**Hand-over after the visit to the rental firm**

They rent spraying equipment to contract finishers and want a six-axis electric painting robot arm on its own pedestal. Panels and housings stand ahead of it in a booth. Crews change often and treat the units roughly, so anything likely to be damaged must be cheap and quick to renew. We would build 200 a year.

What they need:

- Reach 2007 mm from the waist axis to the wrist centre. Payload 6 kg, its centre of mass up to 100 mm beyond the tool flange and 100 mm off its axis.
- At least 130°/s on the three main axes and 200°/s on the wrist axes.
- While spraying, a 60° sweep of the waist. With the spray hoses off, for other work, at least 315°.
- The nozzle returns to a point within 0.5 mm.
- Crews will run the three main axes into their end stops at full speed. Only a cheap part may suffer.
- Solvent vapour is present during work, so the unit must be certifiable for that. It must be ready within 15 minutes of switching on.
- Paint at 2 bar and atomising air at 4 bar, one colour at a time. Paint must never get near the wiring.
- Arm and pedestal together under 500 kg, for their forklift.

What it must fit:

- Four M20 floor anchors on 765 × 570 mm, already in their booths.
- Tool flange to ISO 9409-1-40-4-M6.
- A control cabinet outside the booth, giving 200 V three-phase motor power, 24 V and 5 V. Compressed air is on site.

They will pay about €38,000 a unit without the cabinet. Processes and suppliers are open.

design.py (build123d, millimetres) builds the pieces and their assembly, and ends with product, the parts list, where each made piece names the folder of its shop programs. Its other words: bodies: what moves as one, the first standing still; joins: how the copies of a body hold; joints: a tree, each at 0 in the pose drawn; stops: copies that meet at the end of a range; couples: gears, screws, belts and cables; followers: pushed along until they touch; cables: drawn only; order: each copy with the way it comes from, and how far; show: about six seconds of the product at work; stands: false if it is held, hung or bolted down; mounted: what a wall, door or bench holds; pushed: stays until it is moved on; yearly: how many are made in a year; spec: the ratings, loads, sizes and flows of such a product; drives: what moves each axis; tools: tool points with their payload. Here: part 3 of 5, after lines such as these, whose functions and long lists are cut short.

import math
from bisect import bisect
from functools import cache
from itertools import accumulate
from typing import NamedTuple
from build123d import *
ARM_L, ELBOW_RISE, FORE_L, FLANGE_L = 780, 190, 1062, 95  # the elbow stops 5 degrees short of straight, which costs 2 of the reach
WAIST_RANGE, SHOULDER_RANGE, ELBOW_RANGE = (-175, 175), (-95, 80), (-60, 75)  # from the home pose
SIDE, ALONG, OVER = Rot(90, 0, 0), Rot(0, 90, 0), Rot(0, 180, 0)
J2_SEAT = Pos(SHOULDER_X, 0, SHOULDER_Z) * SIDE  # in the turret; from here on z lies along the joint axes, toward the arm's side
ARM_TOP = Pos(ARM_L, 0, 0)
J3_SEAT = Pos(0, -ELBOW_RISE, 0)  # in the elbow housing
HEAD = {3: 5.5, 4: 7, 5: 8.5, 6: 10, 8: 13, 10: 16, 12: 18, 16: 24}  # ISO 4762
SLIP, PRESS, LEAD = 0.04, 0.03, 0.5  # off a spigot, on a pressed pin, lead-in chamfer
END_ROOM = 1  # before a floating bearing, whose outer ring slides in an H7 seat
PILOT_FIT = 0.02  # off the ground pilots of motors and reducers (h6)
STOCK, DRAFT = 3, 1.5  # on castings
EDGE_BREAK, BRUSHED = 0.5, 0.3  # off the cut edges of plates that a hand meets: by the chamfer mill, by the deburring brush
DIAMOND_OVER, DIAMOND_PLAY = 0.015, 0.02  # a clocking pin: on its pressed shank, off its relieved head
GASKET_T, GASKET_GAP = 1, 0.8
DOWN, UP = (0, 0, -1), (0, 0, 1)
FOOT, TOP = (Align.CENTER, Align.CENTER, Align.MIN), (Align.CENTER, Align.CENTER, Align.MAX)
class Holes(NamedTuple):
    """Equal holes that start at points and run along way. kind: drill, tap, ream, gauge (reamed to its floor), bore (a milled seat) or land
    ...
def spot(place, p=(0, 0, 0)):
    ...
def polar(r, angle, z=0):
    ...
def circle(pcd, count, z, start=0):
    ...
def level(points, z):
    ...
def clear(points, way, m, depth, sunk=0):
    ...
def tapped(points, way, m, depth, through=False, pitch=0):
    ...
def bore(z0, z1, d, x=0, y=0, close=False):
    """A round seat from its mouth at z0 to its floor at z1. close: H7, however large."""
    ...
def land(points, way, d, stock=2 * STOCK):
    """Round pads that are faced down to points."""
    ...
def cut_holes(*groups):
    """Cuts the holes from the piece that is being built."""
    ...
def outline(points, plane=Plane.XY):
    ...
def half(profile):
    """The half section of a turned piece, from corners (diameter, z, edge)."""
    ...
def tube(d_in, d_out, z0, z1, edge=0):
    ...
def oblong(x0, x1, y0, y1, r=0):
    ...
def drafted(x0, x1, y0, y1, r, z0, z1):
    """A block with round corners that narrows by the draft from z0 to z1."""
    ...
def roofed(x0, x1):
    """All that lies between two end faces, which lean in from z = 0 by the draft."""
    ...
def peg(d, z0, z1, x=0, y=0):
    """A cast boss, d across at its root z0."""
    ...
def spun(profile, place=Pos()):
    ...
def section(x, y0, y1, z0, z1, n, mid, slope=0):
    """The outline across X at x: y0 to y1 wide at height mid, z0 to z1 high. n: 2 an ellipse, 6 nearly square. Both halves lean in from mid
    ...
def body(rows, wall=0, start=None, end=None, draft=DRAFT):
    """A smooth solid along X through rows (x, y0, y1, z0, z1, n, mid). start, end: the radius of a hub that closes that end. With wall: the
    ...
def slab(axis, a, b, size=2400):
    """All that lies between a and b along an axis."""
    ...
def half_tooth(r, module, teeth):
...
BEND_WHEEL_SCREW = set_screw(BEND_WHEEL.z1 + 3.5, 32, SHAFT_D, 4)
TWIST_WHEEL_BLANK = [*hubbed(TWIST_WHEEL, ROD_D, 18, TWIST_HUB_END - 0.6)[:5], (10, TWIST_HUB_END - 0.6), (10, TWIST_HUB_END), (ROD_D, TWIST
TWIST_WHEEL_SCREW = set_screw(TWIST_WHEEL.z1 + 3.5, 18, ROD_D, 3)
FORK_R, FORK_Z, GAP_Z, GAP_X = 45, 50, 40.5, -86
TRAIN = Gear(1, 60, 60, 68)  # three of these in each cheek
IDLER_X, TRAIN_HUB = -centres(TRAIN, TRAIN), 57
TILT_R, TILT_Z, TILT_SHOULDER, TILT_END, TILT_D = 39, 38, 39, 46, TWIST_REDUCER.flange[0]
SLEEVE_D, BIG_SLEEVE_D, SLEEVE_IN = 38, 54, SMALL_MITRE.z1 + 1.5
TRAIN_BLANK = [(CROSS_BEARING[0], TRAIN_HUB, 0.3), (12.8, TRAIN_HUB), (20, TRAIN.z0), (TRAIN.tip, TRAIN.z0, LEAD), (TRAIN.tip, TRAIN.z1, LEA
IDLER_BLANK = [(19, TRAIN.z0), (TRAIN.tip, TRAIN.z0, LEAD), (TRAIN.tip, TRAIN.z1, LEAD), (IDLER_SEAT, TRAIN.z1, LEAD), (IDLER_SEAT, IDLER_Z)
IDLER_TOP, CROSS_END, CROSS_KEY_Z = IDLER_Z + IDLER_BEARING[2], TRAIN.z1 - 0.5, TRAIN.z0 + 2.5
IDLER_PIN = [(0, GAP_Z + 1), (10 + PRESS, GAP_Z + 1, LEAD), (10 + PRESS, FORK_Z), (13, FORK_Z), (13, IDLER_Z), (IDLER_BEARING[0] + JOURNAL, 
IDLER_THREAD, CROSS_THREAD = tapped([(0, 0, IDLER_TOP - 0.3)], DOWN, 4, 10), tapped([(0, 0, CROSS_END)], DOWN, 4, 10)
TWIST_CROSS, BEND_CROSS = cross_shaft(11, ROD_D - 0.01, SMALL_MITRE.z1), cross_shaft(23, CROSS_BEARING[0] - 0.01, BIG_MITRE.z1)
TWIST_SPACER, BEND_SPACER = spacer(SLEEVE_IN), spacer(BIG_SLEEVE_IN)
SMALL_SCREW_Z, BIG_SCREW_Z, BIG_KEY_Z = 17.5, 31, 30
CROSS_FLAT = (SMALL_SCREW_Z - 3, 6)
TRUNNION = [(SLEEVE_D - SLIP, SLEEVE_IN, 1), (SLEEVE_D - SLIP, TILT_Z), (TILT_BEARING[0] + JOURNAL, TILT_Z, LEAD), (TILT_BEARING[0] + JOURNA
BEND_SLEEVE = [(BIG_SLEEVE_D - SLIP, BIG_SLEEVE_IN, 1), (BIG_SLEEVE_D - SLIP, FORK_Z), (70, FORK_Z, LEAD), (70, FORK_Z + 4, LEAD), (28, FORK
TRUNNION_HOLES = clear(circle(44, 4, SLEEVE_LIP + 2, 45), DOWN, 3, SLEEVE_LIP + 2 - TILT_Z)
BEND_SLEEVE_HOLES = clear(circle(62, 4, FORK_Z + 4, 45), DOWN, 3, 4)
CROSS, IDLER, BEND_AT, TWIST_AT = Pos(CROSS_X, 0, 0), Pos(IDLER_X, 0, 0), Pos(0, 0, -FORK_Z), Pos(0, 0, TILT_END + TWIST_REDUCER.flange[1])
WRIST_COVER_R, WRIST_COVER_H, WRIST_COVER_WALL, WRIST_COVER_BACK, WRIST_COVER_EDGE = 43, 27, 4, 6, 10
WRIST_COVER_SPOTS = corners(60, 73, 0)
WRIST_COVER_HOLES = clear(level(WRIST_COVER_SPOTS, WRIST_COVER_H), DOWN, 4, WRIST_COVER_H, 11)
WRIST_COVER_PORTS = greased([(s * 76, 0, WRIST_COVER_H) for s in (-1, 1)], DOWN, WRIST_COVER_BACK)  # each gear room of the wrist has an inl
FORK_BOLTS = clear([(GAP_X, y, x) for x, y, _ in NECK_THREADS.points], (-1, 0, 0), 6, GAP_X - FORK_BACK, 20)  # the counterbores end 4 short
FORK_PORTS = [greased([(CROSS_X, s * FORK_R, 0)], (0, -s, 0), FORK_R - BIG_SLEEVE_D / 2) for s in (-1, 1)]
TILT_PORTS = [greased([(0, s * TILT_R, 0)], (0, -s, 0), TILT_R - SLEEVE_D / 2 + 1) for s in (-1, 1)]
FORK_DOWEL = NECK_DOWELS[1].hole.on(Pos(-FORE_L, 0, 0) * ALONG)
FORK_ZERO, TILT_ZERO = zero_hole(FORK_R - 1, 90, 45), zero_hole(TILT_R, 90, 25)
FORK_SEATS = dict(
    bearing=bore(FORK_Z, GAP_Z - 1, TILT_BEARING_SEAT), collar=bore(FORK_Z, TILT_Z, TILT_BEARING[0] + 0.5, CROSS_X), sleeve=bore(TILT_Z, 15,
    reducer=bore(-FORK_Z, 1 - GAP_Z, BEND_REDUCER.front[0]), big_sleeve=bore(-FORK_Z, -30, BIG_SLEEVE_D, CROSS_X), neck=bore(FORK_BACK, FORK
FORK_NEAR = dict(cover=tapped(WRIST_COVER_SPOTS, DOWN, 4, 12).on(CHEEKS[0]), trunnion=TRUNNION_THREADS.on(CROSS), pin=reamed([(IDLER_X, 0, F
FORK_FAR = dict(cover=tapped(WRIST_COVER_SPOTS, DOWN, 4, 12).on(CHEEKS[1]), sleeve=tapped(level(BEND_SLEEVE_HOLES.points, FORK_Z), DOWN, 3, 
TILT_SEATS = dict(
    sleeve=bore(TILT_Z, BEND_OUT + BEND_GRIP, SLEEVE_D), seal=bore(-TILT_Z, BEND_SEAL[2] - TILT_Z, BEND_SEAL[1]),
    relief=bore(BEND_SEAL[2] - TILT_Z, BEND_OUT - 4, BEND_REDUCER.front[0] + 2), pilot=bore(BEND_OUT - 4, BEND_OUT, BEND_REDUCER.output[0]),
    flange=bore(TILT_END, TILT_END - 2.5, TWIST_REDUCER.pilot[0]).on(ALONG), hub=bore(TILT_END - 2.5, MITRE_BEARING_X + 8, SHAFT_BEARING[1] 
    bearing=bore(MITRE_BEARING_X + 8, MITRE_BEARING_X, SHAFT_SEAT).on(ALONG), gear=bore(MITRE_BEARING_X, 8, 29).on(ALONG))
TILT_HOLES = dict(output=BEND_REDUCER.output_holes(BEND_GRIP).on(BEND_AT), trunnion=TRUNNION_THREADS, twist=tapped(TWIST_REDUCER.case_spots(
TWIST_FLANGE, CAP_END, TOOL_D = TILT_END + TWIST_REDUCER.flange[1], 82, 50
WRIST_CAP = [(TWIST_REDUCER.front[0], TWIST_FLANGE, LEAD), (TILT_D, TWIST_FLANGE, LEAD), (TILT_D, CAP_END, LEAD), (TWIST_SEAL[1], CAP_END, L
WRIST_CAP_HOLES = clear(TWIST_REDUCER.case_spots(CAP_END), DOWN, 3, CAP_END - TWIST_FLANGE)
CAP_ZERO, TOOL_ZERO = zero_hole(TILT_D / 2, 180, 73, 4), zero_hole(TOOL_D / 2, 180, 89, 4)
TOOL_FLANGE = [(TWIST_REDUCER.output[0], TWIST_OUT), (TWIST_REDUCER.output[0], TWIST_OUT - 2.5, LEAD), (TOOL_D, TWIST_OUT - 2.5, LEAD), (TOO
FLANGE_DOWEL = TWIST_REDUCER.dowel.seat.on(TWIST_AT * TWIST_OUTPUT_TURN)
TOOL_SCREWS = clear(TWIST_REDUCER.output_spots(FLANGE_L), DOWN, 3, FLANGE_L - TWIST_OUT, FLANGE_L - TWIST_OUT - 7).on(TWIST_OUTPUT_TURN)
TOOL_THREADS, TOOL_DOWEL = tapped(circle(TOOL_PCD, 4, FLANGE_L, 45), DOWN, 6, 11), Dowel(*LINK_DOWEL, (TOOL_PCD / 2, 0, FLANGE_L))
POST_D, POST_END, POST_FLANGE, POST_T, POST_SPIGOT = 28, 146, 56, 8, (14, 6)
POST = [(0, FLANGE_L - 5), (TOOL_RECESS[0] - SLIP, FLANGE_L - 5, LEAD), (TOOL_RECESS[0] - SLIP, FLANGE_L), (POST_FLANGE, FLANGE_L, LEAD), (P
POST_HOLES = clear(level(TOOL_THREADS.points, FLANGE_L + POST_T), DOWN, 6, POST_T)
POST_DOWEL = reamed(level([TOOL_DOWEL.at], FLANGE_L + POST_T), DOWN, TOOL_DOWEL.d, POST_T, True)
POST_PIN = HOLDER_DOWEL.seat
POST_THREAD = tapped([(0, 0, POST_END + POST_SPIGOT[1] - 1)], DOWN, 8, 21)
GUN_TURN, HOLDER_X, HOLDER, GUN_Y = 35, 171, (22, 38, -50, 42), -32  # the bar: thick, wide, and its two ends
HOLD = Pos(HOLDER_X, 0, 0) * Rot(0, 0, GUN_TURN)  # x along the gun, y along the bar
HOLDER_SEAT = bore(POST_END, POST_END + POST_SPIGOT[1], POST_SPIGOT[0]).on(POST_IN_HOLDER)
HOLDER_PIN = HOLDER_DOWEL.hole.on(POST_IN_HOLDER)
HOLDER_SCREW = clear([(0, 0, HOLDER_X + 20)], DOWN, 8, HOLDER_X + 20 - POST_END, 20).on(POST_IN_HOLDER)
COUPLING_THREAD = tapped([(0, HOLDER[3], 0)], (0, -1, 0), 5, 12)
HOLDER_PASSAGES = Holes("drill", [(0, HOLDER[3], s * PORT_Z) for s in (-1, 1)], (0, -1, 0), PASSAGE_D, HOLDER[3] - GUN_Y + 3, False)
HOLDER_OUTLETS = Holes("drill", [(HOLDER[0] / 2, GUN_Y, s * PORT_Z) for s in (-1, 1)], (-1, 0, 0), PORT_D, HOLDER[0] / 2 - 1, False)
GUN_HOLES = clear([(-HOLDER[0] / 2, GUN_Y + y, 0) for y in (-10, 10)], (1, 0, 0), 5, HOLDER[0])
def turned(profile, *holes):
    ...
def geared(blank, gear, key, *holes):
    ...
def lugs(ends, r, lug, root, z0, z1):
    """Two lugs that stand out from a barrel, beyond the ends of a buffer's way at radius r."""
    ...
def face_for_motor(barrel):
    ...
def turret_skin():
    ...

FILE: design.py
@cache
def turret_rooms(past=1):
    """Two cores: under the disc with the gear case and the leg, and through the barrel."""
    z0, skirt, wall = DISC_Z0 - past, DISC_D - 2 * TURRET_WALL, DISC_Z1 - TURRET_WALL
    pilot, top = WAIST_REDUCER.pilot[0] - 2 * STOCK, DOME_TOP + STOCK + past
    with BuildPart() as under_disc:
        revolve(half([(0, z0), (skirt - past / 4, z0), (skirt, DISC_Z0), (skirt - 4, wall, -6), (RING_D, wall, -6), (RING_D, WAIST_SEAT - STOCK), (pilot, WAIST_SEAT - STOCK), (pilot, DISC_Z1), (DOME_ROOM[0], DOME_ROOM[1], -6), (TUBE_D + 5, DOME_ROOM[1]), (TUBE_D + 5, DOME_CROWN), (TUBE_D + 5 - past / 10, top), (0, top)]), Axis.Z)
        add(spun([(0, DISC_Z1 - 2), (100, DISC_Z1 - 2, -5), (100, DOME_TOP + STOCK), (100 - past / 10, top), (0, top)], Pos(WAIST_MOTOR_X, 0, 0)))
        add(body(LEG, TURRET_WALL).moved(LEG_AT) - spun(tube(0, BARREL_D + 2, -200, 200), J2_SEAT) - spun([(0, 0), (RING_D + 2, 0), (RING_D + 2, DISC_Z1 - 6), (DOME_D - 2, DISC_Z1 + 12), (DOME_D - 2, 300), (0, 300)]))
        rib = [(RING_D / 2 - 2, DISC_Z1), (RING_D / 2 - 2, WAIST_SEAT + 6), (RING_D / 2 + 14, DISC_Z0 + 2), (DISC_D / 2, DISC_Z0 + 2), (DISC_D / 2, DISC_Z1)]  # meets the waist stop; from ring to skirt
        extrude(outline(rib, Plane.XZ), STOP_RIB / 2, both=True, mode=Mode.SUBTRACT)
    flange, seat, case = SHOULDER_REDUCER.flange[0] + 6, SHOULDER_SEAT + STOCK, SHOULDER_REDUCER.pilot[0] - 2 * STOCK
    inside, floor = BARREL_D - 2 * TURRET_WALL - 4, MOTOR_SEAT + MOTOR_WALL
    barrel = [(0, BARREL_FAR - past), (inside, BARREL_FAR - past), (inside, MOTOR_SEAT + 4, -6), (208, MOTOR_SEAT + 4), (198, MOTOR_SEAT - STOCK), (MOTOR_CORE, MOTOR_SEAT - STOCK), (MOTOR_CORE, floor), (inside, floor, -6), (inside, 2, -6), (case, 2), (case, seat), (flange - 8, seat), (flange - 8, SHOULDER_SEAT - 1), (flange + 4, SHOULDER_SEAT - 1), (flange + 4, BARREL_NEAR + past), (0, BARREL_NEAR + past)]
    return under_disc.part, spun(barrel, J2_SEAT)


def make_turret():
    with BuildPart() as p:
        add(turret_skin())
        for room in turret_rooms():
            add(room, mode=Mode.SUBTRACT)
        with Locations((WAIST_MOTOR_X, 0, DOME_TOP)):
            Box(MOTOR_PAD, MOTOR_PAD, 2 * STOCK, align=FOOT, mode=Mode.SUBTRACT)
        face_for_motor(J2_SEAT)
        cut_holes(*TURRET_SEATS.values(), *TURRET_TOP.values(), *TURRET_RINGS.values(), *TURRET_ZEROS)
    return p.part


GUARD_BEND = 6  # inside radius at its foot
GUARD_SIDE = [(GUARD_FRONT, GUARD_KNEE), (GUARD_BACK + GUARD_T + GUARD_R, GUARD_KNEE), (GUARD_BACK + GUARD_T + GUARD_R, GUARD_SHIN), (GUARD_HEEL, DISC_Z1 + 20), (GUARD_FRONT, DISC_Z1 + 20)]


def make_motor_guard():
    t, y0, y1, r = GUARD_T, GUARD_Y, GUARD_Y + GUARD_T, GUARD_R
    with BuildPart() as p:
        plan = [(GUARD_FRONT, y0), (GUARD_FRONT, y1), (GUARD_BACK, y1, -r - t), (GUARD_BACK, GUARD_WING), (GUARD_BACK + t, GUARD_WING), (GUARD_BACK + t, y0, -r)]
        extrude(outline(plan, Plane.XY.offset(GUARD_KNEE)), GUARD_TOP - GUARD_KNEE, UP)
        corner = Pos(GUARD_BACK + t + r, y0 - r, GUARD_SHIN)  # the lower edge winds up round it
        wedge = Solid.extrude_linear_with_rotation(outline([(r / 2, 0), (2 * r, 0), (0, 2 * r), (0, r / 2)]), (0, 0, 0), (0, 0, GUARD_KNEE - GUARD_SHIN), 90)
        add((Solid.revolve(half(tube(2 * r, 2 * (r + t), 0, GUARD_KNEE - GUARD_SHIN)), 90, Axis.Z).moved(Rot(0, 0, 90)) & wedge).moved(corner))
        extrude(outline(GUARD_SIDE, Plane.XZ.offset(-y0)), t, (0, 1, 0))
        foot = [(y0, DISC_Z1 + 20), (y0, DISC_Z1, -GUARD_BEND - t), (y0 + GUARD_FOOT, DISC_Z1), (y0 + GUARD_FOOT, DISC_Z1 + t), (y1, DISC_Z1 + t, -GUARD_BEND), (y1, DISC_Z1 + 20)]
        extrude(outline(foot, Plane.YZ.offset(GUARD_HEEL)), GUARD_FRONT - GUARD_HEEL, (1, 0, 0))
        sides = p.faces().filter_by(lambda f: 2 * f.area > t * f.outer_wire().length)  # the faces that are wider than the plate is thick
        rim = p.faces() - sides
        undersides = rim.filter_by(GeomType.PLANE).filter_by(lambda f: f.normal_at().Z < -0.5)
        chamfer([e for e in (rim - undersides).edges() if e in sides.edges()], BRUSHED)
        cut_holes(GUARD_HOLES)
    return p.part


# ================================================================ lower arm
ARM_ENDS = dict(start=HUB_R, end=TOP_R)


@cache
def arm_skin():
    pilot, top_pilot = SHOULDER_REDUCER.output[0] - 8, ELBOW_REDUCER.output[0] - 8
    with BuildPart() as p:
        add(body(ARM_ROWS, **ARM_ENDS) & slab("z", ARM_IN, ARM_OUT))
        revolve(half([(0, ARM_IN + 30), (HUB_D, ARM_IN + 30), (HUB_D - 4, HUB_FACE - STOCK, -3), (0, HUB_FACE - STOCK)]), Axis.Z)
        add([peg(168, ARM_IN + 8, ARM_IN - 1 - STOCK, ARM_L), *(peg(s.boss, ARM_IN + 24, s.pad[2] - STOCK - 1, *s.pad[:2]) for s in STOP_KINDS)])
        add(drafted(HUB_D / 2 - 12, SHOULDER_STOP_R, -36, 36, 4, ARM_IN + 4, HUB_FACE + 4))  # a web from the hub to its stop
        add([peg(pilot + 2, HUB_FACE - STOCK - 1, SHOULDER_OUT - STOCK), peg(top_pilot + 2, ARM_IN - STOCK - 2, ELBOW_OUT - STOCK, ARM_L), *(s.rough for s in STOP_KINDS)], mode=Mode.SUBTRACT)
    return p.part


@cache
def arm_room(past=1):
    with BuildPart() as p:
        add(body(ARM_ROWS, ARM_WALL, **ARM_ENDS) & slab("z", ARM_IN + ARM_WALL, ARM_OUT - ARM_WALL))
        revolve(half(tube(196, HUB_D - 2 * ARM_WALL - 6, HUB_FACE + ARM_WALL + 2, ARM_IN + 40, -5)), Axis.Z)
        bosses = [spun(tube(0, 194, ARM_IN, SHOULDER_OUT + SHOULDER_GRIP + STOCK, -3)), spun(tube(0, 146, ARM_IN, ELBOW_OUT + ELBOW_GRIP + STOCK, -4), ARM_TOP)]
        bosses += [spun(tube(0, cap[0] + 6, ARM_OUT - 20, ARM_OUT + 5, -4), at) for cap, at in ((SHOULDER_CAP, Pos()), (ELBOW_CAP, ARM_TOP))]
        bosses += [*(s.pillar for s in STOP_KINDS), spun(tube(0, 20, -2 * ARM_WALL, 0, -4), ARM_ZEROS[1].places()[0])]
        for boss in bosses:
            add(boss, mode=Mode.SUBTRACT)
        add([peg(cap[1], ARM_OUT - 24, ARM_OUT + past, x) for cap, x in ((SHOULDER_CAP, 0), (ELBOW_CAP, ARM_L))])
    return p.part


def make_lower_arm():
    with BuildPart() as p:
        add(arm_skin())
        add(arm_room(), mode=Mode.SUBTRACT)
        cut_holes(*ARM_SEATS.values(), *ARM_BOLTS.values(), *(h for s in STOP_KINDS for h in (s.face, s.seat, s.thread)), *ARM_DOWELS, *ARM_ZEROS)
        cut_holes(ARM_EARTH, GUN_EARTH, *ARM_THREADS.values(), *ARM_WAYS, *PORTAL_THREADS)
    return p.part


def hub_cap(cap):
    with BuildPart() as p:
        Cylinder(cap[0] / 2, CAP_T, align=FOOT)
        cut_holes(cap_holes(cap))
    return p.part


def make_shoulder_cap():
    return hub_cap(SHOULDER_CAP)


def make_elbow_cap():
    return hub_cap(ELBOW_CAP)


def clamp_holes(place, clips):
    """For a clamp plate's own screws, for those of its clips, and round the head of a cap screw."""
    heads = [q for q in level(cap_holes(SHOULDER_CAP).on(place.inverse()).points, CLAMP_T) if abs(q[0]) < CLAMP_PLATE[0] / 2 and abs(q[1]) < CLAMP_PLATE[1] / 2]
    return CLAMP_HOLES, clear(level([spot(place.inverse() * c, CLIP_HOLE.points[0]) for c in clips], CLAMP_T), DOWN, 6, CLAMP_T), Holes("drill", heads, DOWN, 12, CLAMP_T)


def clamp_plate(place, clips, *ways):
    t, edge = CLAMP_T, -CLAMP_PLATE[1] / 2
    lip, across = Vector(*polar(CLAMP_LIP, 180 - CLAMP_BEND)), Vector(*polar(t, 90 - CLAMP_BEND))
    knee = edge + t * math.tan(math.radians(CLAMP_BEND / 2))
    with BuildPart() as p:
        side = [(-edge, 0), (-edge, t), (knee, t, -t), (edge + lip.X + across.X, lip.Y + across.Y), (edge + lip.X, lip.Y), (edge, 0, -2 * t)]
        extrude(outline(side, Plane.YZ), CLAMP_PLATE[0] / 2, both=True)
        cut_holes(*clamp_holes(place, clips), *ways)
    return p.part


def make_lower_clamp_plate():
    portal = LOWER_PLATE.inverse() * PORTALS[0]
    return clamp_plate(LOWER_PLATE, [], *(h.on(portal) for h in (Holes("drill", [(0, 0, 0)], DOWN, PORTAL_D + 1, CLAMP_T), clear(level(PORTAL_HOLES.points, 0), DOWN, 5, CLAMP_T))))


def make_upper_clamp_plate():
    return clamp_plate(UPPER_PLATE, ARM_CLIPS[1:])


# ================================================================ elbow
MOTOR_FIELD = [(-68, 50), (-68, -19), (-34, -19), (-34, -94), (34, -94), (34, -19), (74.5, -19), (74.5, 50)]  # what is faced for the three motors


def cover_rim(x, less=0):
    y0, y1, z, r = COVER_RIM
    return outline(oblong(less - z, z - less, y0 + less, y1 - less, r - less), Plane(ALONG).offset(x))


@cache
def housing_skin():
    back, front = HOUSING_BACK - 2, HOUSING_FRONT + 2
    with BuildPart() as p:
        add(body(HOUSING_ROWS))
        add(Solid.extrude(cover_rim(back - 4), (RIM_T + 10, 0, 0)) & roofed(back - 20, HOUSING_BACK + RIM_T + 2))
        add(roofed(back - 2.5, front + 2.5), mode=Mode.INTERSECT)
        add(spun([(0, -LIFT_BOSS[1]), (LIFT_BOSS[0] + 6, -LIFT_BOSS[1]), (LIFT_BOSS[0], 0, -3), (0, 0)], LIFT_AT))
        add(spun([(0, ELBOW_FAR), (ELBOW_BARREL_D - 5, ELBOW_FAR, -4), (ELBOW_BARREL_D, 0), (ELBOW_BARREL_D - 5, ELBOW_NEAR, -4), (0, ELBOW_NEAR)], J3_SEAT))
        add([lug.moved(J3_SEAT) for lug in lugs([ELBOW_STOP_OFF - 90 - a for a in ELBOW_RANGE], ELBOW_STOP_R, ELBOW_LUG, ELBOW_BARREL_D / 2 - 12, 0, ELBOW_NEAR - 5)])
    return p.part

@cache
def housing_rooms(past=1):
    """Three cores: the motor room, the gear case, and through the barrel."""
    room, barrel = body(HOUSING_ROWS, HOUSING_WALL), spun(tube(0, ELBOW_BARREL_D - 4, -200, 200), J3_SEAT)
    with BuildPart() as motors:
        add(Solid.extrude(Face(section(WRIST_MOTOR_X - STOCK, -210, 72, -81, 81, 6, 0)), (HOUSING_BACK - WRIST_MOTOR_X - STOCK - past, 0, 0)) & slab("y", -130, 66))
        add(barrel, mode=Mode.SUBTRACT)
        add([spun(tube(0, 22, -200, 0), Pos(0, y, z) * ALONG) for y, z, _ in COVER_SPOTS[2:4]], mode=Mode.SUBTRACT)
    with BuildPart() as gears:
        add(room & slab("x", WRIST_MOTOR_X + GEAR_WALL, HOUSING_FRONT - 18) & slab("y", GEAR_FLOOR, 200))
        add(spun(tube(0, ROLL_REDUCER.pilot[0] - 2 * STOCK, 0, HOUSING_FRONT + 5 + past), ALONG))
        add(spun(tube(0, PINION_BOSS[0], WRIST_MOTOR_X, PINION_BOSS[1], -3), ROLL_DRIVE), mode=Mode.SUBTRACT)
        extrude(outline(oblong(-16, 16, -40, 0), Plane(ROLL_DRIVE).offset(WRIST_MOTOR_X)), PINION_BOSS[1] - WRIST_MOTOR_X - 4, (1, 0, 0), mode=Mode.SUBTRACT)
    flange, seat, case = ELBOW_REDUCER.flange[0] + 5, ELBOW_SEAT + STOCK, ELBOW_REDUCER.pilot[0] - 2 * STOCK
    inside, floor = ELBOW_BARREL_D - 26, MOTOR_SEAT + MOTOR_WALL
    through = [(0, ELBOW_FAR - past), (inside - past / 10, ELBOW_FAR - past), (inside, ELBOW_FAR), (inside, MOTOR_SEAT + 1), (172, MOTOR_SEAT + 1), (172, MOTOR_SEAT - STOCK), (MOTOR_CORE, MOTOR_SEAT - STOCK), (MOTOR_CORE, floor), (inside, floor, -6), (inside, 40, -6), (case, 40), (case, seat), (flange - 6, seat), (flange - 6, ELBOW_SEAT - 1), (flange + 2, ELBOW_SEAT - 1), (flange + 2, ELBOW_NEAR), (flange + 2 - past / 10, ELBOW_NEAR + past), (0, ELBOW_NEAR + past)]
    return motors.part, gears.part, spun(through, J3_SEAT)


def make_elbow_housing():
    with BuildPart() as p:
        add(housing_skin())
        for room in housing_rooms():
            add(room, mode=Mode.SUBTRACT)
        add([slab("x", HOUSING_BACK - 8, HOUSING_BACK) & slab("y", COVER_RIM[0] - 1, 200), slab("x", HOUSING_FRONT, HOUSING_FRONT + 8) & slab("y", -82, 200)], mode=Mode.SUBTRACT)
        extrude(outline([(x, y, -10.5) for x, y in MOTOR_FIELD], Plane(ALONG).offset(WRIST_MOTOR_X)), 2 * STOCK, (-1, 0, 0), mode=Mode.SUBTRACT)
        face_for_motor(J3_SEAT)
        cut_holes(*HOUSING_SEATS.values(), *HOUSING_THREADS.values(), HOUSING_ZERO)
    return p.part


def grooves(r, x0, x1):
    """The grooves in which the cover's screws lie; they widen to the rear by the draft."""
    k = r + (x0 - x1) * math.tan(math.radians(DRAFT))
    return [drafted(-k, 60, -k, k, k, x1, x0).moved(Plane((0, y, z), x_dir=(0, *polar(1, turn)[:2]), z_dir=(1, 0, 0)).location) for y, z, turn in COVER_SPOTS]


def cover_body(less):
    """The cover's outside, or so much inside it."""
    def corners_at(x):
        k = (x - COVER_BACK) / (COVER_X - COVER_BACK)
        y0, y1, z = (a + k * (b - a) for a, b in zip(COVER_END, COVER_RIM))
        return Wire.make_polygon([(x, y0 + less, less - z), (x, y1 - less, less - z), (x, y1 - less, z - less), (x, y0 + less, z - less)])
    with BuildPart() as p:
        loft([Face(corners_at(x)) for x in (COVER_BACK + less, COVER_X + STOCK + less)], ruled=True)
        fillet([e for e in p.edges() if abs(e.tangent_at().X) > 0.9], COVER_RIM[3] - less)
        fillet(p.faces().sort_by(Axis.X)[0].edges(), COVER_EDGE - less)
    return p.part


@cache
def cover_skin():
    with BuildPart() as p:
        add(cover_body(0))
        add(drafted(-BRACKET[0] / 2 - 2, BRACKET[0] / 2 + 12, -17, 17, 4, 0, -8).moved(BRACKET_PAD) & slab("x", COVER_BACK, COVER_X + STOCK))
        add(grooves(COVER_GROOVE, COVER_X - COVER_EAR - COVER_SEAT[1], COVER_BACK - 5), mode=Mode.SUBTRACT)
    return p.part


def cover_room():
    return cover_body(COVER_WALL).cut(*grooves(COVER_GROOVE + COVER_WALL - 0.5, COVER_X + 10, COVER_BACK - 5))


def make_motor_cover():
    with BuildPart() as p:
        add(cover_skin())
        add(cover_room(), mode=Mode.SUBTRACT)
        add(slab("x", COVER_X, COVER_X + 10), mode=Mode.SUBTRACT)
        cut_holes(COVER_LANDS, COVER_HOLES, COVER_GLANDS, COVER_VENT, COVER_SWITCH, BRACKET_THREADS)
    return p.part


def make_cover_gasket():
    flat = lambda less: cover_rim(0, less).moved(ALONG.inverse())
    spots = [(-z, y, GASKET_T) for y, z, _ in COVER_SPOTS]
    with BuildPart() as p:
        extrude(flat(0), GASKET_T, UP)
        add(Solid.extrude(flat(8), (0, 0, GASKET_T)).cut(*(spun(tube(0, 25, -1, 2), Pos(x, y, 0)) for x, y, _ in spots)), mode=Mode.SUBTRACT)
        cut_holes(clear(spots, DOWN, 6, GASKET_T))
    return p.part


BRACKET_Y = BRACKET_FOOT / 2 + BRACKET_T  # the outside of its web
TIE_HOLES = Holes("drill", [(s * (BRACKET[0] - BRACKET_LUG[0]) / 2, -BRACKET_Y, BRACKET[1] - 9) for s in (-1, 1)], (0, 1, 0), 6, BRACKET_T)
TIE, HARNESS_D = (3.6, 1.2), 34  # a tie through each lug holds the harness to the bracket
TIED_AT, TIE_HOOK = Vector(0, 3, BRACKET[1] + 7), Vector(0, BRACKET_T / 2 - BRACKET_Y, BRACKET[1] - 3.3)


def make_cable_bracket():
    t, (w, h), y = BRACKET_T, BRACKET, BRACKET_Y
    with BuildPart() as p:
        extrude(outline([(BRACKET_FOOT / 2 - 2, 0), (-y, 0, -2 * t), (-y, h), (t - y, h), (t - y, t, -t), (BRACKET_FOOT / 2 - 2, t)], Plane.YZ), w / 2, both=True)
        with Locations((0, t / 2 - y, h)):
            Box(w - 2 * BRACKET_LUG[0], t, BRACKET_LUG[1], align=TOP, mode=Mode.SUBTRACT)
        cut_holes(BRACKET_HOLES, TIE_HOLES)
    return p.part


def make_nose():
    with BuildPart() as p:
        revolve(half(NOSE), Axis.Z)
        add(slab("x", -100, -NOSE_FLAT[0]) & slab("z", NOSE_FLAT[1], 200), mode=Mode.SUBTRACT)
        cut_holes(NOSE_HOLES, NOSE_THREADS, NOSE_ZERO)
    return p.part


def wrist_pinion(name):
    return geared(PINION_BLANKS[name], PINIONS[name], WRIST_MOTOR.key, PINION_SCREW)


def make_roll_pinion():
    return wrist_pinion("roll")


def make_bend_pinion():
    return wrist_pinion("bend")


def make_twist_pinion():
    return wrist_pinion("twist")


def make_roll_wheel():
    return geared(ROLL_WHEEL_BLANK, ROLL_WHEEL, None, ROLL_WHEEL_HOLES)


def make_bend_wheel():
    return geared(BEND_WHEEL_BLANK, BEND_WHEEL, SHAFT_KEY, BEND_WHEEL_SCREW)


def make_twist_wheel():
    return geared(TWIST_WHEEL_BLANK, TWIST_WHEEL, TWIST_KEY, TWIST_WHEEL_SCREW)


# ================================================================ forearm
def forearm_skin():
    rear, front = FOREARM_BORE[0][1], FOREARM_BORE[-1][1]
    boss = spun([(0, 0), (EYE_BOSS + 6, 0), (EYE_BOSS - 2, EYE_Y + STOCK - LEAD), (0, EYE_Y + STOCK)], Pos(0, 0, EYE_Z) * Rot(-90, 0, 0))
    return (spun([(0, rear), (ROLL_SEAL[0] + 5, rear), *FOREARM_SKIN, (FORE_FLANGE, front), (0, front)]) & roofed(rear + 0.1, front - 0.1).moved(ALONG.inverse())) + boss


def forearm_room():
    return spun([(0, FOREARM_BORE[0][1]), *FOREARM_BORE, (0, FOREARM_BORE[-1][1])])


FOREARM_ROOT = [(0, ROLL_OUT - 10), (120, ROLL_OUT - 10), (120, 140), (ROLL_SEAL[0], 140), (ROLL_SEAL[0], ROLL_OUT, LEAD), (FORE_SPIGOTS[0] - SLIP, ROLL_OUT), (FORE_SPIGOTS[0] - SLIP, ROOT_Z, LEAD), (0, ROOT_Z)]  # what is machined away
FOREARM_SEATS = dict(face=land([(0, 0, FORE_END)], DOWN, FORE_FLANGE + 6), spigot=bore(FORE_END, FORE_END - 8, FORE_SPIGOTS[1]), bearing=bore(ROOT_Z, ROOT_Z + ROOT_BEARING[2] + END_ROOM, ROOT_BEARING[1]))


def make_forearm():
    with BuildPart() as p:
        add(forearm_skin())
        add(forearm_room(), mode=Mode.SUBTRACT)
        revolve(half(FOREARM_ROOT), Axis.Z, mode=Mode.SUBTRACT)
        cut_holes(*FOREARM_SEATS.values(), FOREARM_REAR, FOREARM_FRONT, FOREARM_DOWEL, NECK_DOWELS[0].seat, FOREARM_ZERO, EYE_LAND, EYE_THREAD)
    return p.part


def make_wrist_neck():
    return turned(NECK, NECK_HOLES, NECK_THREADS, NECK_KEEPERS, NECK_DOWELS[0].hole, NECK_DOWELS[1].seat)


def make_bend_shaft():
    with BuildPart() as p:
        revolve(half(tube(0, SHAFT_D, *SHAFT_ENDS, SHAFT_LEAD)), Axis.Z)
        revolve(half(tube(0, SHAFT_BORE, *SHAFT_ENDS)), Axis.Z, mode=Mode.SUBTRACT)
        for z in SHAFT_KEYS:
            extrude(SHAFT_KEY.sketch(z), SHAFT_KEY.width, (0, 1, 0), mode=Mode.SUBTRACT)
        cut_holes(*ROD_SEATS)
    return p.part


def screw_flat(z, length):
    """A flat for a set screw, on -y of an 8 shaft."""
    with Locations((0, -ROD_FLAT - 1, z)):
        Box(ROD_D, 2, length, align=FOOT, mode=Mode.SUBTRACT)


def make_twist_shaft():
    with BuildPart() as p:
        revolve(half(tube(0, ROD_D, *ROD_ENDS, SHAFT_LEAD)), Axis.Z)
        for z, length in ROD_FLATS:
            screw_flat(z, length)
        for z in ROD_KEYS:
            extrude(TWIST_KEY.sketch(z), TWIST_KEY.width, (0, 1, 0), mode=Mode.SUBTRACT)
    return p.part


def make_guide_bush():
    return turned(BUSH)


# ================================================================ wrist
def racetrack(r, x0, x1, plane=Plane.XY):
    return outline(oblong(x0 - r, x1 + r, -r, r, r), plane)


@cache
def fork_skin():
    with BuildPart() as p:
        for side in (1, -1):
            add(drafted(CROSS_X - FORK_R, FORK_R, -FORK_R, FORK_R, FORK_R, 0, side * (FORK_Z + 2)))
        add(spun(tube(0, NECK_D, FORK_BACK - 2 * STOCK, CROSS_X - 4), ALONG) & roofed(FORK_BACK - STOCK, 0))
    return p.part


@cache
def fork_rooms(past=1):
    """Two cores: the gap with the holes in the cheeks, and the mitre gears' room."""
    z = FORK_Z + 2
    with BuildPart() as gap:
        extrude(outline([(GAP_X, -GAP_Z, -4), (FORK_R + past, -GAP_Z), (FORK_R + past, GAP_Z), (GAP_X, GAP_Z, -4)], Plane.XZ), FORK_R + past, both=True)
        add([peg(TILT_BEARING[1] - 4, GAP_Z - 1, z + past), peg(BEND_REDUCER.front[0] - 4, 1 - GAP_Z, -z - past)])
    with BuildPart() as gears:
        add(spun([(0, -z - past), (BIG_SLEEVE_D - 5 - past / 10, -z - past), (BIG_SLEEVE_D - 5, -z), (BIG_SLEEVE_D - 5, -32), (BIG_SLEEVE_D + 1, -30), (BIG_SLEEVE_D + 1, 16, -4), (SLEEVE_D - 5, 16), (SLEEVE_D - 5, z), (SLEEVE_D - 5 - past / 10, z + past), (0, z + past)], CROSS))
        add(spun([(0, FORK_BACK - STOCK - past), (NECK_SPIGOT - 5, FORK_BACK - STOCK - past), (NECK_SPIGOT - 5, FORK_BACK + 16), (NECK_SPIGOT + 1, FORK_BACK + 18), (NECK_SPIGOT + 1, CROSS_X - 12), (0, CROSS_X - 12)], ALONG))
    return gap.part, gears.part


def make_fork():
    with BuildPart() as p:
        add(fork_skin())
        for room in fork_rooms():
            add(room, mode=Mode.SUBTRACT)
        add(slab("z", -FORK_Z, FORK_Z) & slab("x", FORK_BACK, 100), mode=Mode.INTERSECT)
        cut_holes(*FORK_SEATS.values(), *FORK_NEAR.values(), *FORK_FAR.values(), FORK_BOLTS, FORK_DOWEL, FORK_ZERO, *FORK_PORTS)
    return p.part


def wrist_pocket():
    """The room for a gear train, between the four screw bosses."""
    with BuildSketch() as s:
        add(racetrack(WRIST_COVER_R - WRIST_COVER_WALL, IDLER_X, -IDLER_X))
        with Locations([(x, y + math.copysign(1.5, y)) for x, y, _ in WRIST_COVER_SPOTS]):
            Circle(7, mode=Mode.SUBTRACT)
        fillet([v for v in s.vertices() if abs(v.X) < -IDLER_X - 1], 6.5)
    return s.sketch


def make_wrist_cover():
    with BuildPart() as p:
        extrude(racetrack(WRIST_COVER_R, IDLER_X, -IDLER_X), WRIST_COVER_H)
        fillet(p.edges().group_by(Axis.Z)[-1], WRIST_COVER_EDGE)
        extrude(wrist_pocket(), WRIST_COVER_H - WRIST_COVER_BACK, UP, mode=Mode.SUBTRACT)
        fillet(p.faces().filter_by(Plane.XY).sort_by(Axis.Z)[1].edges(), 4)
        cut_holes(WRIST_COVER_HOLES, WRIST_COVER_PORTS)
    return p.part


def make_wrist_gasket():
    with BuildPart() as p:
        extrude(racetrack(WRIST_COVER_R, IDLER_X, -IDLER_X), GASKET_T)
        extrude(wrist_pocket(), GASKET_T, UP, mode=Mode.SUBTRACT)
        cut_holes(clear(level(WRIST_COVER_SPOTS, GASKET_T), DOWN, 4, GASKET_T))
    return p.part


def make_trunnion():
    return turned(TRUNNION, TRUNNION_HOLES)


def make_bend_sleeve():
    return turned(BEND_SLEEVE, BEND_SLEEVE_HOLES)


def make_twist_cross_shaft():
    with BuildPart() as p:
        revolve(half(TWIST_CROSS), Axis.Z)
        screw_flat(*CROSS_FLAT)
        for key, z in ((TWIST_KEY, SMALL_KEY_Z), (CROSS_KEY, CROSS_KEY_Z)):
            extrude(key.sketch(z), key.width, (0, 1, 0), mode=Mode.SUBTRACT)
        cut_holes(CROSS_THREAD)
    return p.part


def make_bend_cross_shaft():
    with BuildPart() as p:
        revolve(half(BEND_CROSS), Axis.Z)
        for z in (BIG_KEY_Z, CROSS_KEY_Z):
            extrude(CROSS_KEY.sketch(z), CROSS_KEY.width, (0, 1, 0), mode=Mode.SUBTRACT)
        cut_holes(CROSS_THREAD)
    return p.part


def make_twist_spacer():
    return turned(TWIST_SPACER)


def make_bend_spacer():
    return turned(BEND_SPACER)


def make_train_gear():
    return geared(TRAIN_BLANK, TRAIN, CROSS_KEY)


def make_idler_gear():
    return geared(IDLER_BLANK, TRAIN, None)


def make_idler_pin():
    return turned(IDLER_PIN, IDLER_THREAD)


TILT_SIDE = [(-TILT_R, -TILT_R, -TILT_R), (TILT_SHOULDER, -TILT_R), (TILT_SHOULDER, TILT_R), (-TILT_R, TILT_R, -TILT_R)]


def make_tilt_housing():
    with BuildPart() as p:
        extrude(outline(TILT_SIDE), TILT_Z, both=True)
        add(spun(tube(0, TILT_D, TILT_SHOULDER, TILT_END), ALONG) & slab("z", -TILT_Z, TILT_Z))
        cut_holes(*TILT_SEATS.values(), *TILT_HOLES.values(), TILT_ZERO, *TILT_PORTS)
    return p.part


def make_wrist_cap():
    return turned(WRIST_CAP, WRIST_CAP_HOLES, CAP_ZERO)


def make_tool_flange():
    return turned(TOOL_FLANGE, TOOL_SCREWS, TOOL_THREADS, TOOL_DOWEL.seat, FLANGE_DOWEL, TOOL_ZERO)


def make_gun_post():
    return turned(POST, POST_HOLES, POST_DOWEL, POST_PIN, POST_THREAD)


def holder_side():
    """The bar, with the seat that stands square to the post."""
    t, _, y0, y1 = HOLDER
    heel, toe = (spot(HOLD.inverse(), (POST_END, s * POST_D / 2, 0))[:2] for s in (-1, 1))
    slope = math.tan(math.radians(GUN_TURN))
    return [(-t / 2, y0, -3), (t / 2, y0, -3), (t / 2, y1, -3), (-t / 2, y1, -3), (-t / 2, toe[1] + (-t / 2 - toe[0]) / slope, -6.5), (*heel, -2), (-t / 2, heel[1] - (-t / 2 - heel[0]) * slope, -7)]


def make_gun_holder():
    with BuildPart() as p:
        extrude(outline(holder_side()), HOLDER[1] / 2, both=True)
        cut_holes(HOLDER_SEAT, HOLDER_PIN, HOLDER_SCREW, HOLDER_PASSAGES, COUPLING_THREAD, HOLDER_OUTLETS, GUN_HOLES)
    return p.part


# ================================================================ bought parts
KEY_AF = {3: 2.5, 4: 3, 5: 4, 6: 5, 8: 6, 10: 8, 12: 10, 16: 14}
BUTTON = {4: (7.6, 2.2, 2.5), 5: (9.5, 2.75, 3), 6: (10.5, 3.3, 4), 8: (14, 4.4, 5)}  # ISO 7380: head, height, key
WASHER = (13, 1)  # captive: on the gears' end screws and the earth screws


def hexagon(af, z0, z1, mode=Mode.ADD):
    extrude(outline([p[:2] for p in circle(af / math.cos(math.pi / 6), 6, 0)], Plane.XY.offset(z0)), z1 - z0, UP, mode=mode)


@cache
def make_screw(standard, m, length):
    tip = [(0, -length), (m, -length, min(0.12 * m, 0.6))]
    with BuildPart() as p:
        if standard == "ISO4762":
            revolve(half([*tip, (m, 0), (HEAD[m], 0), (HEAD[m], m, 0.08 * m), (0, m)]), Axis.Z)
            hexagon(KEY_AF[m], 0.45 * m, m, Mode.SUBTRACT)
        elif standard == "ISO4017":
            revolve(half([*tip, (m, 0), (0, 0)]), Axis.Z)
            hexagon(1.5 * m, 0, 0.625 * m)
        elif standard == "ISO4026":
            revolve(half([*tip, (m, 0), (0, 0)]), Axis.Z)
            hexagon(m / 2, -0.45 * m, 0, Mode.SUBTRACT)
        else:
            (d, h, key), z = BUTTON[m], WASHER[1] * (standard != "ISO7380")
            seat = [(WASHER[0], 0), (WASHER[0], z), (d, z)] if z else [(d, 0)]
            revolve(half([*tip, (m, 0), *seat, (d, z + 0.15 * h), (0.8 * d, z + 0.75 * h, -0.4 * d), (0.45 * d, z + h), (0, z + h)]), Axis.Z)
            hexagon(key, z + 0.4 * h, z + h, Mode.SUBTRACT)
    return p.part


def make_dowel(d, length):
    return turned(tube(0, d, 0, length, 0.1 * d))


def make_diamond_dowel(d, length, over=DIAMOND_OVER, play=DIAMOND_PLAY):
    """Its head bears on two lands along x, each a third of d wide."""
    with BuildPart() as p:
        revolve(half([(0, 0), (d + over, 0, 0.1 * d), (d + over, length / 2), (d - play, length / 2), (d - play, length, 0.1 * d), (0, length)]), Axis.Z)
        for s in (-1, 1):
            extrude(outline([(d / 2, s * d / 6), (0, s * 0.4 * d), (-d / 2, s * d / 6), (-d / 2, s * d), (d / 2, s * d)], Plane.XY.offset(length / 2)), length, UP, mode=Mode.SUBTRACT)
    return p.part

def make_washer(d, outside, t):
    return turned(tube(d, outside, 0, t))


def make_key(key):
    with BuildPart() as p:
        extrude(key.sketch(0), key.width, (0, 1, 0))
    return p.part


def make_ring(bearing, inner, flange=0):
    """One ring of a ball bearing."""
    d, outside, w = bearing
    split = d + 0.32 * (outside - d)
    if inner:
        return turned(tube(d, split, 0, w))
    return turned([(split + 0.4, 0), (outside + 2 * flange, 0), (outside + 2 * flange, flange), (outside, flange), (outside, w), (split + 0.4, w)] if flange else tube(split + 0.4, outside, 0, w, 0.3))


def make_lip_seal(d, outside, w):
    return turned([(d + 3, 0), (outside, 0, 0.5), (outside, w, 0.5), (d + 1.5, w), (d - 0.4, w / 2), (d + 3, w / 2 - 1)])


def make_o_ring(d, cord):
    with BuildPart() as p:
        Torus((d + cord) / 2, cord / 2)
    return p.part


def make_pilot_ring(reducer):
    return make_o_ring(reducer.pilot[0] - 2 * O_GROOVE[1], O_CORD)


def motor_case(motor, z0, z1):
    """The square case, with a flute at each corner for the screws."""
    with BuildSketch(Plane.XY.offset(z0)) as s:
        Rectangle(motor.frame - 2, motor.frame - 2)
        with PolarLocations(motor.pcd / 2 + 0.13 * motor.frame, 4, 45):
            RectangleRounded(0.26 * motor.frame + HEAD[motor.screw] + 3, 0.3 * motor.frame, 0.05 * motor.frame, mode=Mode.SUBTRACT)
    return Solid.extrude(s.sketch.face(), (0, 0, z1 - z0))


def plug(motor, which):
    x, _, z = motor.plugs[which]
    return spun(tube(0, motor.plug[0] * (1, 0.72)[which], motor.frame / 3, x, 1), Pos(0, 0, z) * ALONG)


@cache
def make_stator(motor):
    f, d = motor.frame, motor.shaft[0]
    with BuildPart() as p:
        extrude(outline([(x, y, 0.07 * f) for x, y, _ in oblong(-f / 2, f / 2, -f / 2, f / 2)]), motor.flange_t, DOWN)
        revolve(half(tube(0, motor.pilot[0] - PILOT_FIT, 0, motor.pilot[1])), Axis.Z)
        add(motor_case(motor, -motor.stator_l, -motor.flange_t))
        add(plug(motor, 0))
        revolve(half([(0, 10), (d + 0.1, 10), (d + 0.1, -0.15 * f), (0.55 * f, -0.15 * f), (0.55 * f, 0.12 * f - motor.stator_l), (d + 0.1, 0.12 * f - motor.stator_l), (d + 0.1, -motor.stator_l), (0, -motor.stator_l)]), Axis.Z, mode=Mode.SUBTRACT)
        cut_holes(motor.holes)
    return p.part


def discs(motor):
    """Where the brake's lining and the encoder's code disc lie."""
    return -motor.stator_l - motor.brake_l / 3, -motor.stator_l - motor.brake_l - motor.encoder_l / 3


@cache
def make_rotor(motor):
    f, (d, length), (brake, code) = motor.frame, motor.shaft, discs(motor)
    with BuildPart() as p:
        revolve(half([(0, code - 1), (0.35 * f, code - 1), (0.35 * f, code), (d / 2, code), (d / 2, brake - 3), (0.65 * f, brake - 3), (0.65 * f, brake), (d, brake), (d, 0.15 * f - motor.stator_l), (0.55 * f - 1, 0.15 * f - motor.stator_l), (0.55 * f - 1, -0.18 * f), (d, -0.18 * f), (d, 0), (d - 0.01, 0), (d - 0.01, length, LEAD), (0, length)]), Axis.Z)
        extrude(motor.key.sketch(length - 3 - motor.key.length / 2), motor.key.width, (0, 1, 0))
    return p.part


@cache
def make_brake(motor):
    f, d, z0, brake = motor.frame, motor.shaft[0], -motor.stator_l, discs(motor)[0]
    with BuildPart() as p:
        add(motor_case(motor, z0 - motor.brake_l, z0))
        revolve(half([(0, z0), (d + 2, z0), (d + 2, brake + 0.3), (0.7 * f, brake + 0.3), (0.7 * f, brake - 3.3), (d, brake - 3.3), (d, z0 - motor.brake_l), (0, z0 - motor.brake_l)]), Axis.Z, mode=Mode.SUBTRACT)
    return p.part


@cache
def make_encoder(motor):
    f, z0, code = motor.frame, -motor.stator_l - motor.brake_l, discs(motor)[1]
    with BuildPart() as p:
        revolve(half([(motor.shaft[0], z0), (0.85 * f, z0), (0.8 * f, z0 - motor.encoder_l, -0.06 * f), (0, z0 - motor.encoder_l), (0, code - 3), (0.5 * f, code - 3), (0.5 * f, code + 2), (motor.shaft[0], code + 2)]), Axis.Z)
        add(plug(motor, 1))
    return p.part


def race(d, z, play=0):
    """Where a bearing inside a bought unit holds one of its parts in another: a rib, or with play its groove."""
    return [(d + play, z - 2 - play), (d + 4 + play, z - 2 - play), (d + 4 + play, z + 2 + play), (d + play, z + 2 + play)]


RACE_Z, RACE_PLAY = 8, 0.04


def make_reducer_case(r):
    inside, pilot, z = r.output[0] + RACE_PLAY, r.pilot[0] - PILOT_FIT, -O_AT
    groove = [(pilot, z - O_GROOVE[0]), (r.pilot[0] - 2 * O_GROOVE[1], z - O_GROOVE[0]), (r.pilot[0] - 2 * O_GROOVE[1], z), (pilot, z)]
    return turned([(inside, -r.pilot[1]), (pilot, -r.pilot[1], 1), *groove, (pilot, 0), (r.flange[0] - SLIP, 0, LEAD), (r.flange[0] - SLIP, r.flange[1], LEAD), (r.front[0], r.flange[1]), (r.front[0], r.front[1], 1), (inside, r.front[1]), *race(r.output[0], RACE_Z, RACE_PLAY)[::-1]], r.holes)


def make_reducer_carrier(r, hub, holes):
    d, inside = r.output[0] - SLIP, hub + RACE_PLAY
    return turned([(inside, -r.pilot[1]), (d, -r.pilot[1]), *race(d, RACE_Z), (d, r.output[1], 1), (inside, r.output[1], LEAD), *race(hub, RACE_Z, RACE_PLAY)[::-1]], holes, r.dowel.seat)


def make_hollow_input(hub, z0, z1, holes):
    d = hub[0] - SLIP
    return turned([(hub[1], z0, LEAD), (d, z0, LEAD), *race(d, RACE_Z), (d, z1, LEAD), (hub[1], z1, LEAD)], holes)


def make_input_gear(seat, output):
    """A cycloidal reducer's input, keyed for the motor; its teeth are not drawn."""
    z0, z1 = MOTOR_SEAT + 10, MOTOR_SEAT + MAIN_MOTOR.shaft[1] + 2
    with BuildPart() as p:
        revolve(half([(MAIN_MOTOR.shaft[0], z0, LEAD), (38, z0, LEAD), *race(38, seat + RACE_Z), (38, output - 8, 1), (0, output - 8), (0, z1), (MAIN_MOTOR.shaft[0], z1)]), Axis.Z)
        keyway(MAIN_MOTOR.key.width, MAIN_MOTOR.key.way, z0, z1)
    return p.part


FLAT_BEARINGS, FLAT_ROLLER_Z = [(13, -3), (8, 13)], 15  # a flat reducer's input runs in its back cover and in its output, and the output in a cross roller


def make_flat_case(r):
    (flange, t), (pilot, rim), (cup, end), (neck, _) = r.flange, r.pilot, FLEXSPLINE, FLAT_BEARINGS[0]
    back = [(neck + RACE_PLAY, 0), *race(*FLAT_BEARINGS[0], RACE_PLAY)[::-1], (neck + RACE_PLAY, -t), (pilot - 12, -t), (pilot - 12, -t - rim), (pilot - SLIP, -t - rim, 0.3), (pilot - SLIP, -t)]
    front = [(r.output[0] + RACE_PLAY, r.front[1]), *race(r.output[0], FLAT_ROLLER_Z, RACE_PLAY)[::-1], (r.output[0] + RACE_PLAY, end + 0.5), (cup + 2, end + 0.5), (cup + 2, 0)]
    return turned([*back, (flange, -t, 0.3), (flange, 0, 0.3), (r.front[0] - SLIP, 0), (r.front[0] - SLIP, r.front[1], LEAD), *front], clear(r.case_spots(0), DOWN, 3, t))


def make_flat_output(r):
    d, (cup, end), (tip, z) = r.output[0] - SLIP, FLEXSPLINE, FLAT_BEARINGS[1]
    inside = [(0, z + 4), (tip + RACE_PLAY, z + 4), *race(tip, z, RACE_PLAY)[::-1], (tip + RACE_PLAY, end - 2), (cup - 1.4, end - 2), (cup - 1.4, 0.5)]
    return turned([(cup, 0.5), (cup, end), (d, end), *race(d, FLAT_ROLLER_Z), (d, r.output[1], LEAD), (0, r.output[1]), *inside], r.output_threads, r.dowel.hole)


FLAT_INPUT_THREAD = tapped([(0, 0, FORK_Z - CROSS_END)], UP, 4, 10)


def make_flat_input():
    d, z = CROSS_BEARING[0] - 0.01, FORK_Z - TRAIN_HUB
    (neck, back), (tip, front) = ((across - SLIP, at) for across, at in FLAT_BEARINGS)
    with BuildPart() as p:
        revolve(half([(0, FORK_Z - CROSS_END), (d, FORK_Z - CROSS_END, LEAD), (d, z), (neck, z), *race(neck, back), (neck, 1), (WAVE_GENERATOR[0], 1), WAVE_GENERATOR, (tip, WAVE_GENERATOR[1]), *race(tip, front), (tip, front + 3), (0, front + 3)]), Axis.Z)
        extrude(CROSS_KEY.sketch(FORK_Z - CROSS_KEY_Z), CROSS_KEY.width, (0, 1, 0))
        cut_holes(FLAT_INPUT_THREAD)
    return p.part


def make_mitre(gear, d, hub, back, key, screw):
    """A straight mitre gear; its apex is the origin. back: the hub's end (z), and the land behind it (across, z)."""
    m, z, c = gear.module, gear.teeth, math.sqrt(0.5)
    cone = m * z * c
    toe, pair = 1 - gear.z0 / cone, z / c
    at = lambda h, k=1: (2 * k * (cone + h) * c, k * (cone - h) * c)
    root = at(-1.8 * m, toe)
    web = max(root[1], min(gear.z1 - 16.2, root[1] + (root[0] - d) / 2 - 1))
    with BuildPart() as p:
        revolve(half([(d, web), (root[0] - 2 * (web - root[1]), web), at(m, toe), at(m), at(-2 * m), (hub, at(-2 * m)[1]), (hub, back[0], 0.3), (back[1], back[0]), back[1:], (d, back[2], 0.3)]), Axis.Z)
        points = []
        for k in range(z):
            for side, heights in ((-1, (-1.25, -0.5, 0.25, 1.1)), (1, (1.1, 0.25, -0.5, -1.25))):
                for h in heights:
                    across, along = at(h * m)
                    points.append(polar(across / along / 2, 360 * k / z + side * math.degrees(half_tooth(cone + h * m, m, pair) - 0.04 * m / cone) / c, 1))
        ends = (at(m, toe)[1] - 0.5, at(-2 * m)[1])
        teeth = Solid.make_loft([Wire.make_polygon([Vector(q) * k for q in points]) for k in ends], ruled=True)
        add(spun(tube(0, 3 * cone, ends[0] + 0.2, ends[1] - 0.2)) - teeth, mode=Mode.SUBTRACT)
        if key:
            keyway(key.width, key.way, 0, back[2])
        cut_holes(screw)
    return p.part


TWIST_INPUT_BACK = TWIST_FLANGE + FORK_Z - TRAIN_HUB
MITRES = {  # gear, bore, hub, back, key, set screw
    "Shaft mitre gear": (BIG_MITRE, SHAFT_D, 32, (BIG_MITRE.z1 - 3.6, 23.6, BIG_MITRE.z1), SHAFT_KEY, set_screw(BIG_SCREW_Z, 32, SHAFT_D, 4)),
    "Cross mitre gear": (BIG_MITRE, CROSS_BEARING[0], 22, (BIG_MITRE.z1 - 1, 14, BIG_MITRE.z1), CROSS_KEY, set_screw(BIG_SCREW_Z, 22, CROSS_BEARING[0], 4)),
    "Small mitre gear": (SMALL_MITRE, ROD_D, 18, (SMALL_MITRE.z1 - 0.5, 9.8, SMALL_MITRE.z1), TWIST_KEY, set_screw(SMALL_SCREW_Z, 18, ROD_D, 3)),
    "Twist mitre gear": (SMALL_MITRE, CROSS_BEARING[0], 20, (TWIST_INPUT_BACK - 1, 18, TWIST_INPUT_BACK), CROSS_KEY, set_screw(TWIST_INPUT_BACK - 5, 20, CROSS_BEARING[0], 3))}
COLLAR_SCREW = set_screw(-11, 32, SHAFT_D, 4)


def make_collar():
    return turned([(SHAFT_D, 0), (23.6, 0), (23.6, -7), (32, -7, LEAD), (32, -15, LEAD), (SHAFT_D, -15)], COLLAR_SCREW)


def make_socket(k):
    length, insert = SOCKET_LS[k], SOCKET_CUTS[k][1] / 2
    with BuildPart() as p:
        extrude(outline(oblong(-SOCKET_W / 2, SOCKET_W / 2, -length / 2, length / 2, 4)), 4)
        extrude(outline(oblong(-19, 19, -insert - 3, insert + 3, 5)), 29)
        with Locations([(0, s * (insert - 12), 19) for s in (-1, 1)]):  # the locking levers
            Box(SOCKET_LEVERS, 12, 14)
        extrude(outline(oblong(-16, 16, -insert, insert, 3), Plane.XY.offset(14)), 15, mode=Mode.SUBTRACT)
        extrude(outline(oblong(-16.5, 16.5, 1 - insert, insert - 1, 3)), 18, DOWN)
        with Locations((17.5, 0, 22)):  # the key
            Box(4, 6, 14, mode=Mode.SUBTRACT)
        cut_holes(SOCKET_HOLES[k])
    return p.part


POST_BOARD_THREAD, POST_GRIP_THREAD = tapped([(0, 0, BOARD_LIFT)], DOWN, 3, 6), tapped([(0, 0, GRIP_POST_L)], DOWN, 5, 10)


def make_post(thread, stud_l):
    """A hexagon spacer, male and female."""
    with BuildPart() as p:
        hexagon(HEAD[thread.d], 0, thread.points[0][2])
        revolve(half(tube(0, thread.d, -stud_l, 0)), Axis.Z)
        cut_holes(thread)
    return p.part


def make_port_unit(m, thread, d, length, passage=0):
    """A fitting, breather or switch that screws into a port."""
    with BuildPart() as p:
        revolve(half([(passage, -thread), (m, -thread, LEAD), (m, 2), (d, 2), (d, length, 1.5), (passage, length)]), Axis.Z)
        hexagon(m + 5, 0, 6)
        if passage:
            Cylinder(passage / 2, 2 * length, mode=Mode.SUBTRACT)
    return p.part


ANGLE_PLUG = (22, 13, 30)  # across, its axis over the wall, its leg


def make_angle_plug():
    d, z, leg = ANGLE_PLUG
    with BuildPart() as p:
        revolve(half([(0, -9), (GLAND_M, -9, LEAD), (GLAND_M, 0), (d + 2, 0), (d + 2, z + d / 2 + 2, -6), (0, z + d / 2 + 2)]), Axis.Z)
        add(spun([(0, 0), (d, 0), (d, leg - 8), (d - 5, leg), (0, leg)], Pos(0, 0, z) * ALONG))
    return p.part


def make_grease_plug():
    with BuildPart() as p:
        revolve(half(tube(0, 10, -8, 0, LEAD)), Axis.Z)
        hexagon(5, -4, 0, Mode.SUBTRACT)
    return p.part


def make_grommet(d, passage, grip):
    return turned([(passage, -grip), (d + 0.4, -grip, 1), (d + 0.4, 0), (d + 8, 0), (d + 8, 3, -1.5), (passage, 3)])


def make_harness_clamp():
    with BuildPart() as p:
        extrude(outline(oblong(-20, 20, -GRIP_SPAN / 2 - 6, GRIP_SPAN / 2 + 6, 12)), GRIP_FOOT)
        revolve(half([(0, 0), (TUBE_D + 10, 0), (TUBE_D + 8, GRIP_L, -3), (0, GRIP_L)]), Axis.Z)
        Cylinder(TUBE_D / 2 + 1, TUBE_TOP - DOME_CROWN + 1, align=FOOT, mode=Mode.SUBTRACT)
        add([spun(tube(0, d, 0, GRIP_L), Pos(x, y, 0)) for x, y, d in CORES.values()], mode=Mode.SUBTRACT)
        cut_holes(GRIP_HOLES)
    return p.part


def make_buffer():
    return turned(tube(BUFFER_BORE, BUFFER_D, STOP_L - BUFFER_L, STOP_L, 2))


def make_waist_buffer():
    return turned(tube(*WAIST_BUFFER[:2], 0, WAIST_BUFFER[2]))


def make_wear_sleeve():
    return turned(WEAR_SLEEVE)


def make_junction():
    with BuildPart() as p:
        Box(*JUNCTION, align=FOOT)
        with Locations([(0, y, JUNCTION[2]) for y in (-20, 0, 20)]):
            Box(JUNCTION[0], 1.5, 8, mode=Mode.SUBTRACT)
        cut_holes(JUNCTION_HOLES)
    return p.part


def make_tube_clip():
    (foot, z), d = TUBE_CLIP, CORES["purge"][2]
    with BuildPart() as p:
        Box(foot, foot, 2, align=FOOT)
        Box(d + 4, 6, z + d / 2 + 2, align=FOOT)
        with Locations(Pos(0, 0, z) * SIDE):
            Cylinder(d / 2, foot, mode=Mode.SUBTRACT)
    return p.part


def clip_ear():
    extrude(outline(oblong(-CLIP_W / 2 + 2, CLIP_W / 2 - 2, 0, CLIP_EAR + 9, 5)), CLIP_T)
    cut_holes(CLIP_HOLE)


def make_conduit_clip():
    with BuildPart() as p:
        clip_ear()
        add(spun(tube(0, CLIP_D, -CLIP_W / 2, CLIP_W / 2), Pos(0, 0, CLIP_D / 2) * ALONG))
        add(spun(tube(0, CONDUIT_D + 1, -CLIP_W, CLIP_W), Pos(0, 0, CLIP_D / 2) * ALONG), mode=Mode.SUBTRACT)
    return p.part


def make_hose_manifold():
    with BuildPart() as p:
        clip_ear()
        extrude(outline(MANIFOLD_SIDE, Plane.YZ), MANIFOLD_L / 2, both=True)
        cut_holes(MANIFOLD_PORTS)
    return p.part


def make_harness_elbow(insert, names):
    """A flanged elbow; its insert has a way for each of the cables named."""
    with BuildPart() as p:
        with BuildSketch():
            Circle(CLIP_D / 2 + 3)
            SlotCenterToCenter(PORTAL_SPAN, 14, rotation=90)
            Circle(FITTING_BORE / 2, mode=Mode.SUBTRACT)
        extrude(amount=PORTAL_T)
        with BuildSketch(Plane.XY.offset(PORTAL_T)):
            Circle(CLIP_D / 2)
            Circle(FITTING_BORE / 2, mode=Mode.SUBTRACT)
        revolve(axis=Axis((-PORTAL_R, 0, PORTAL_T), (0, -1, 0)), revolution_arc=PORTAL_BEND)
        add(spun(tube(FITTING_BORE, CLIP_D + 4, 0, PORTAL_L, 1), portal_turn(PORTAL_BEND)))
        revolve(half([(0, -PORTAL_SPIGOT), (PORTAL_D - SLIP, -PORTAL_SPIGOT, 1), (PORTAL_D - SLIP, 0), (0, 0)]), Axis.Z)
        add([spun(tube(0, d, -PORTAL_SPIGOT, PORTAL_SPIGOT), insert * Pos(x, y, 0)) for x, y, d in map(TRUNK_CORES.get, names)], mode=Mode.SUBTRACT)
        cut_holes(PORTAL_HOLES)
    return p.part
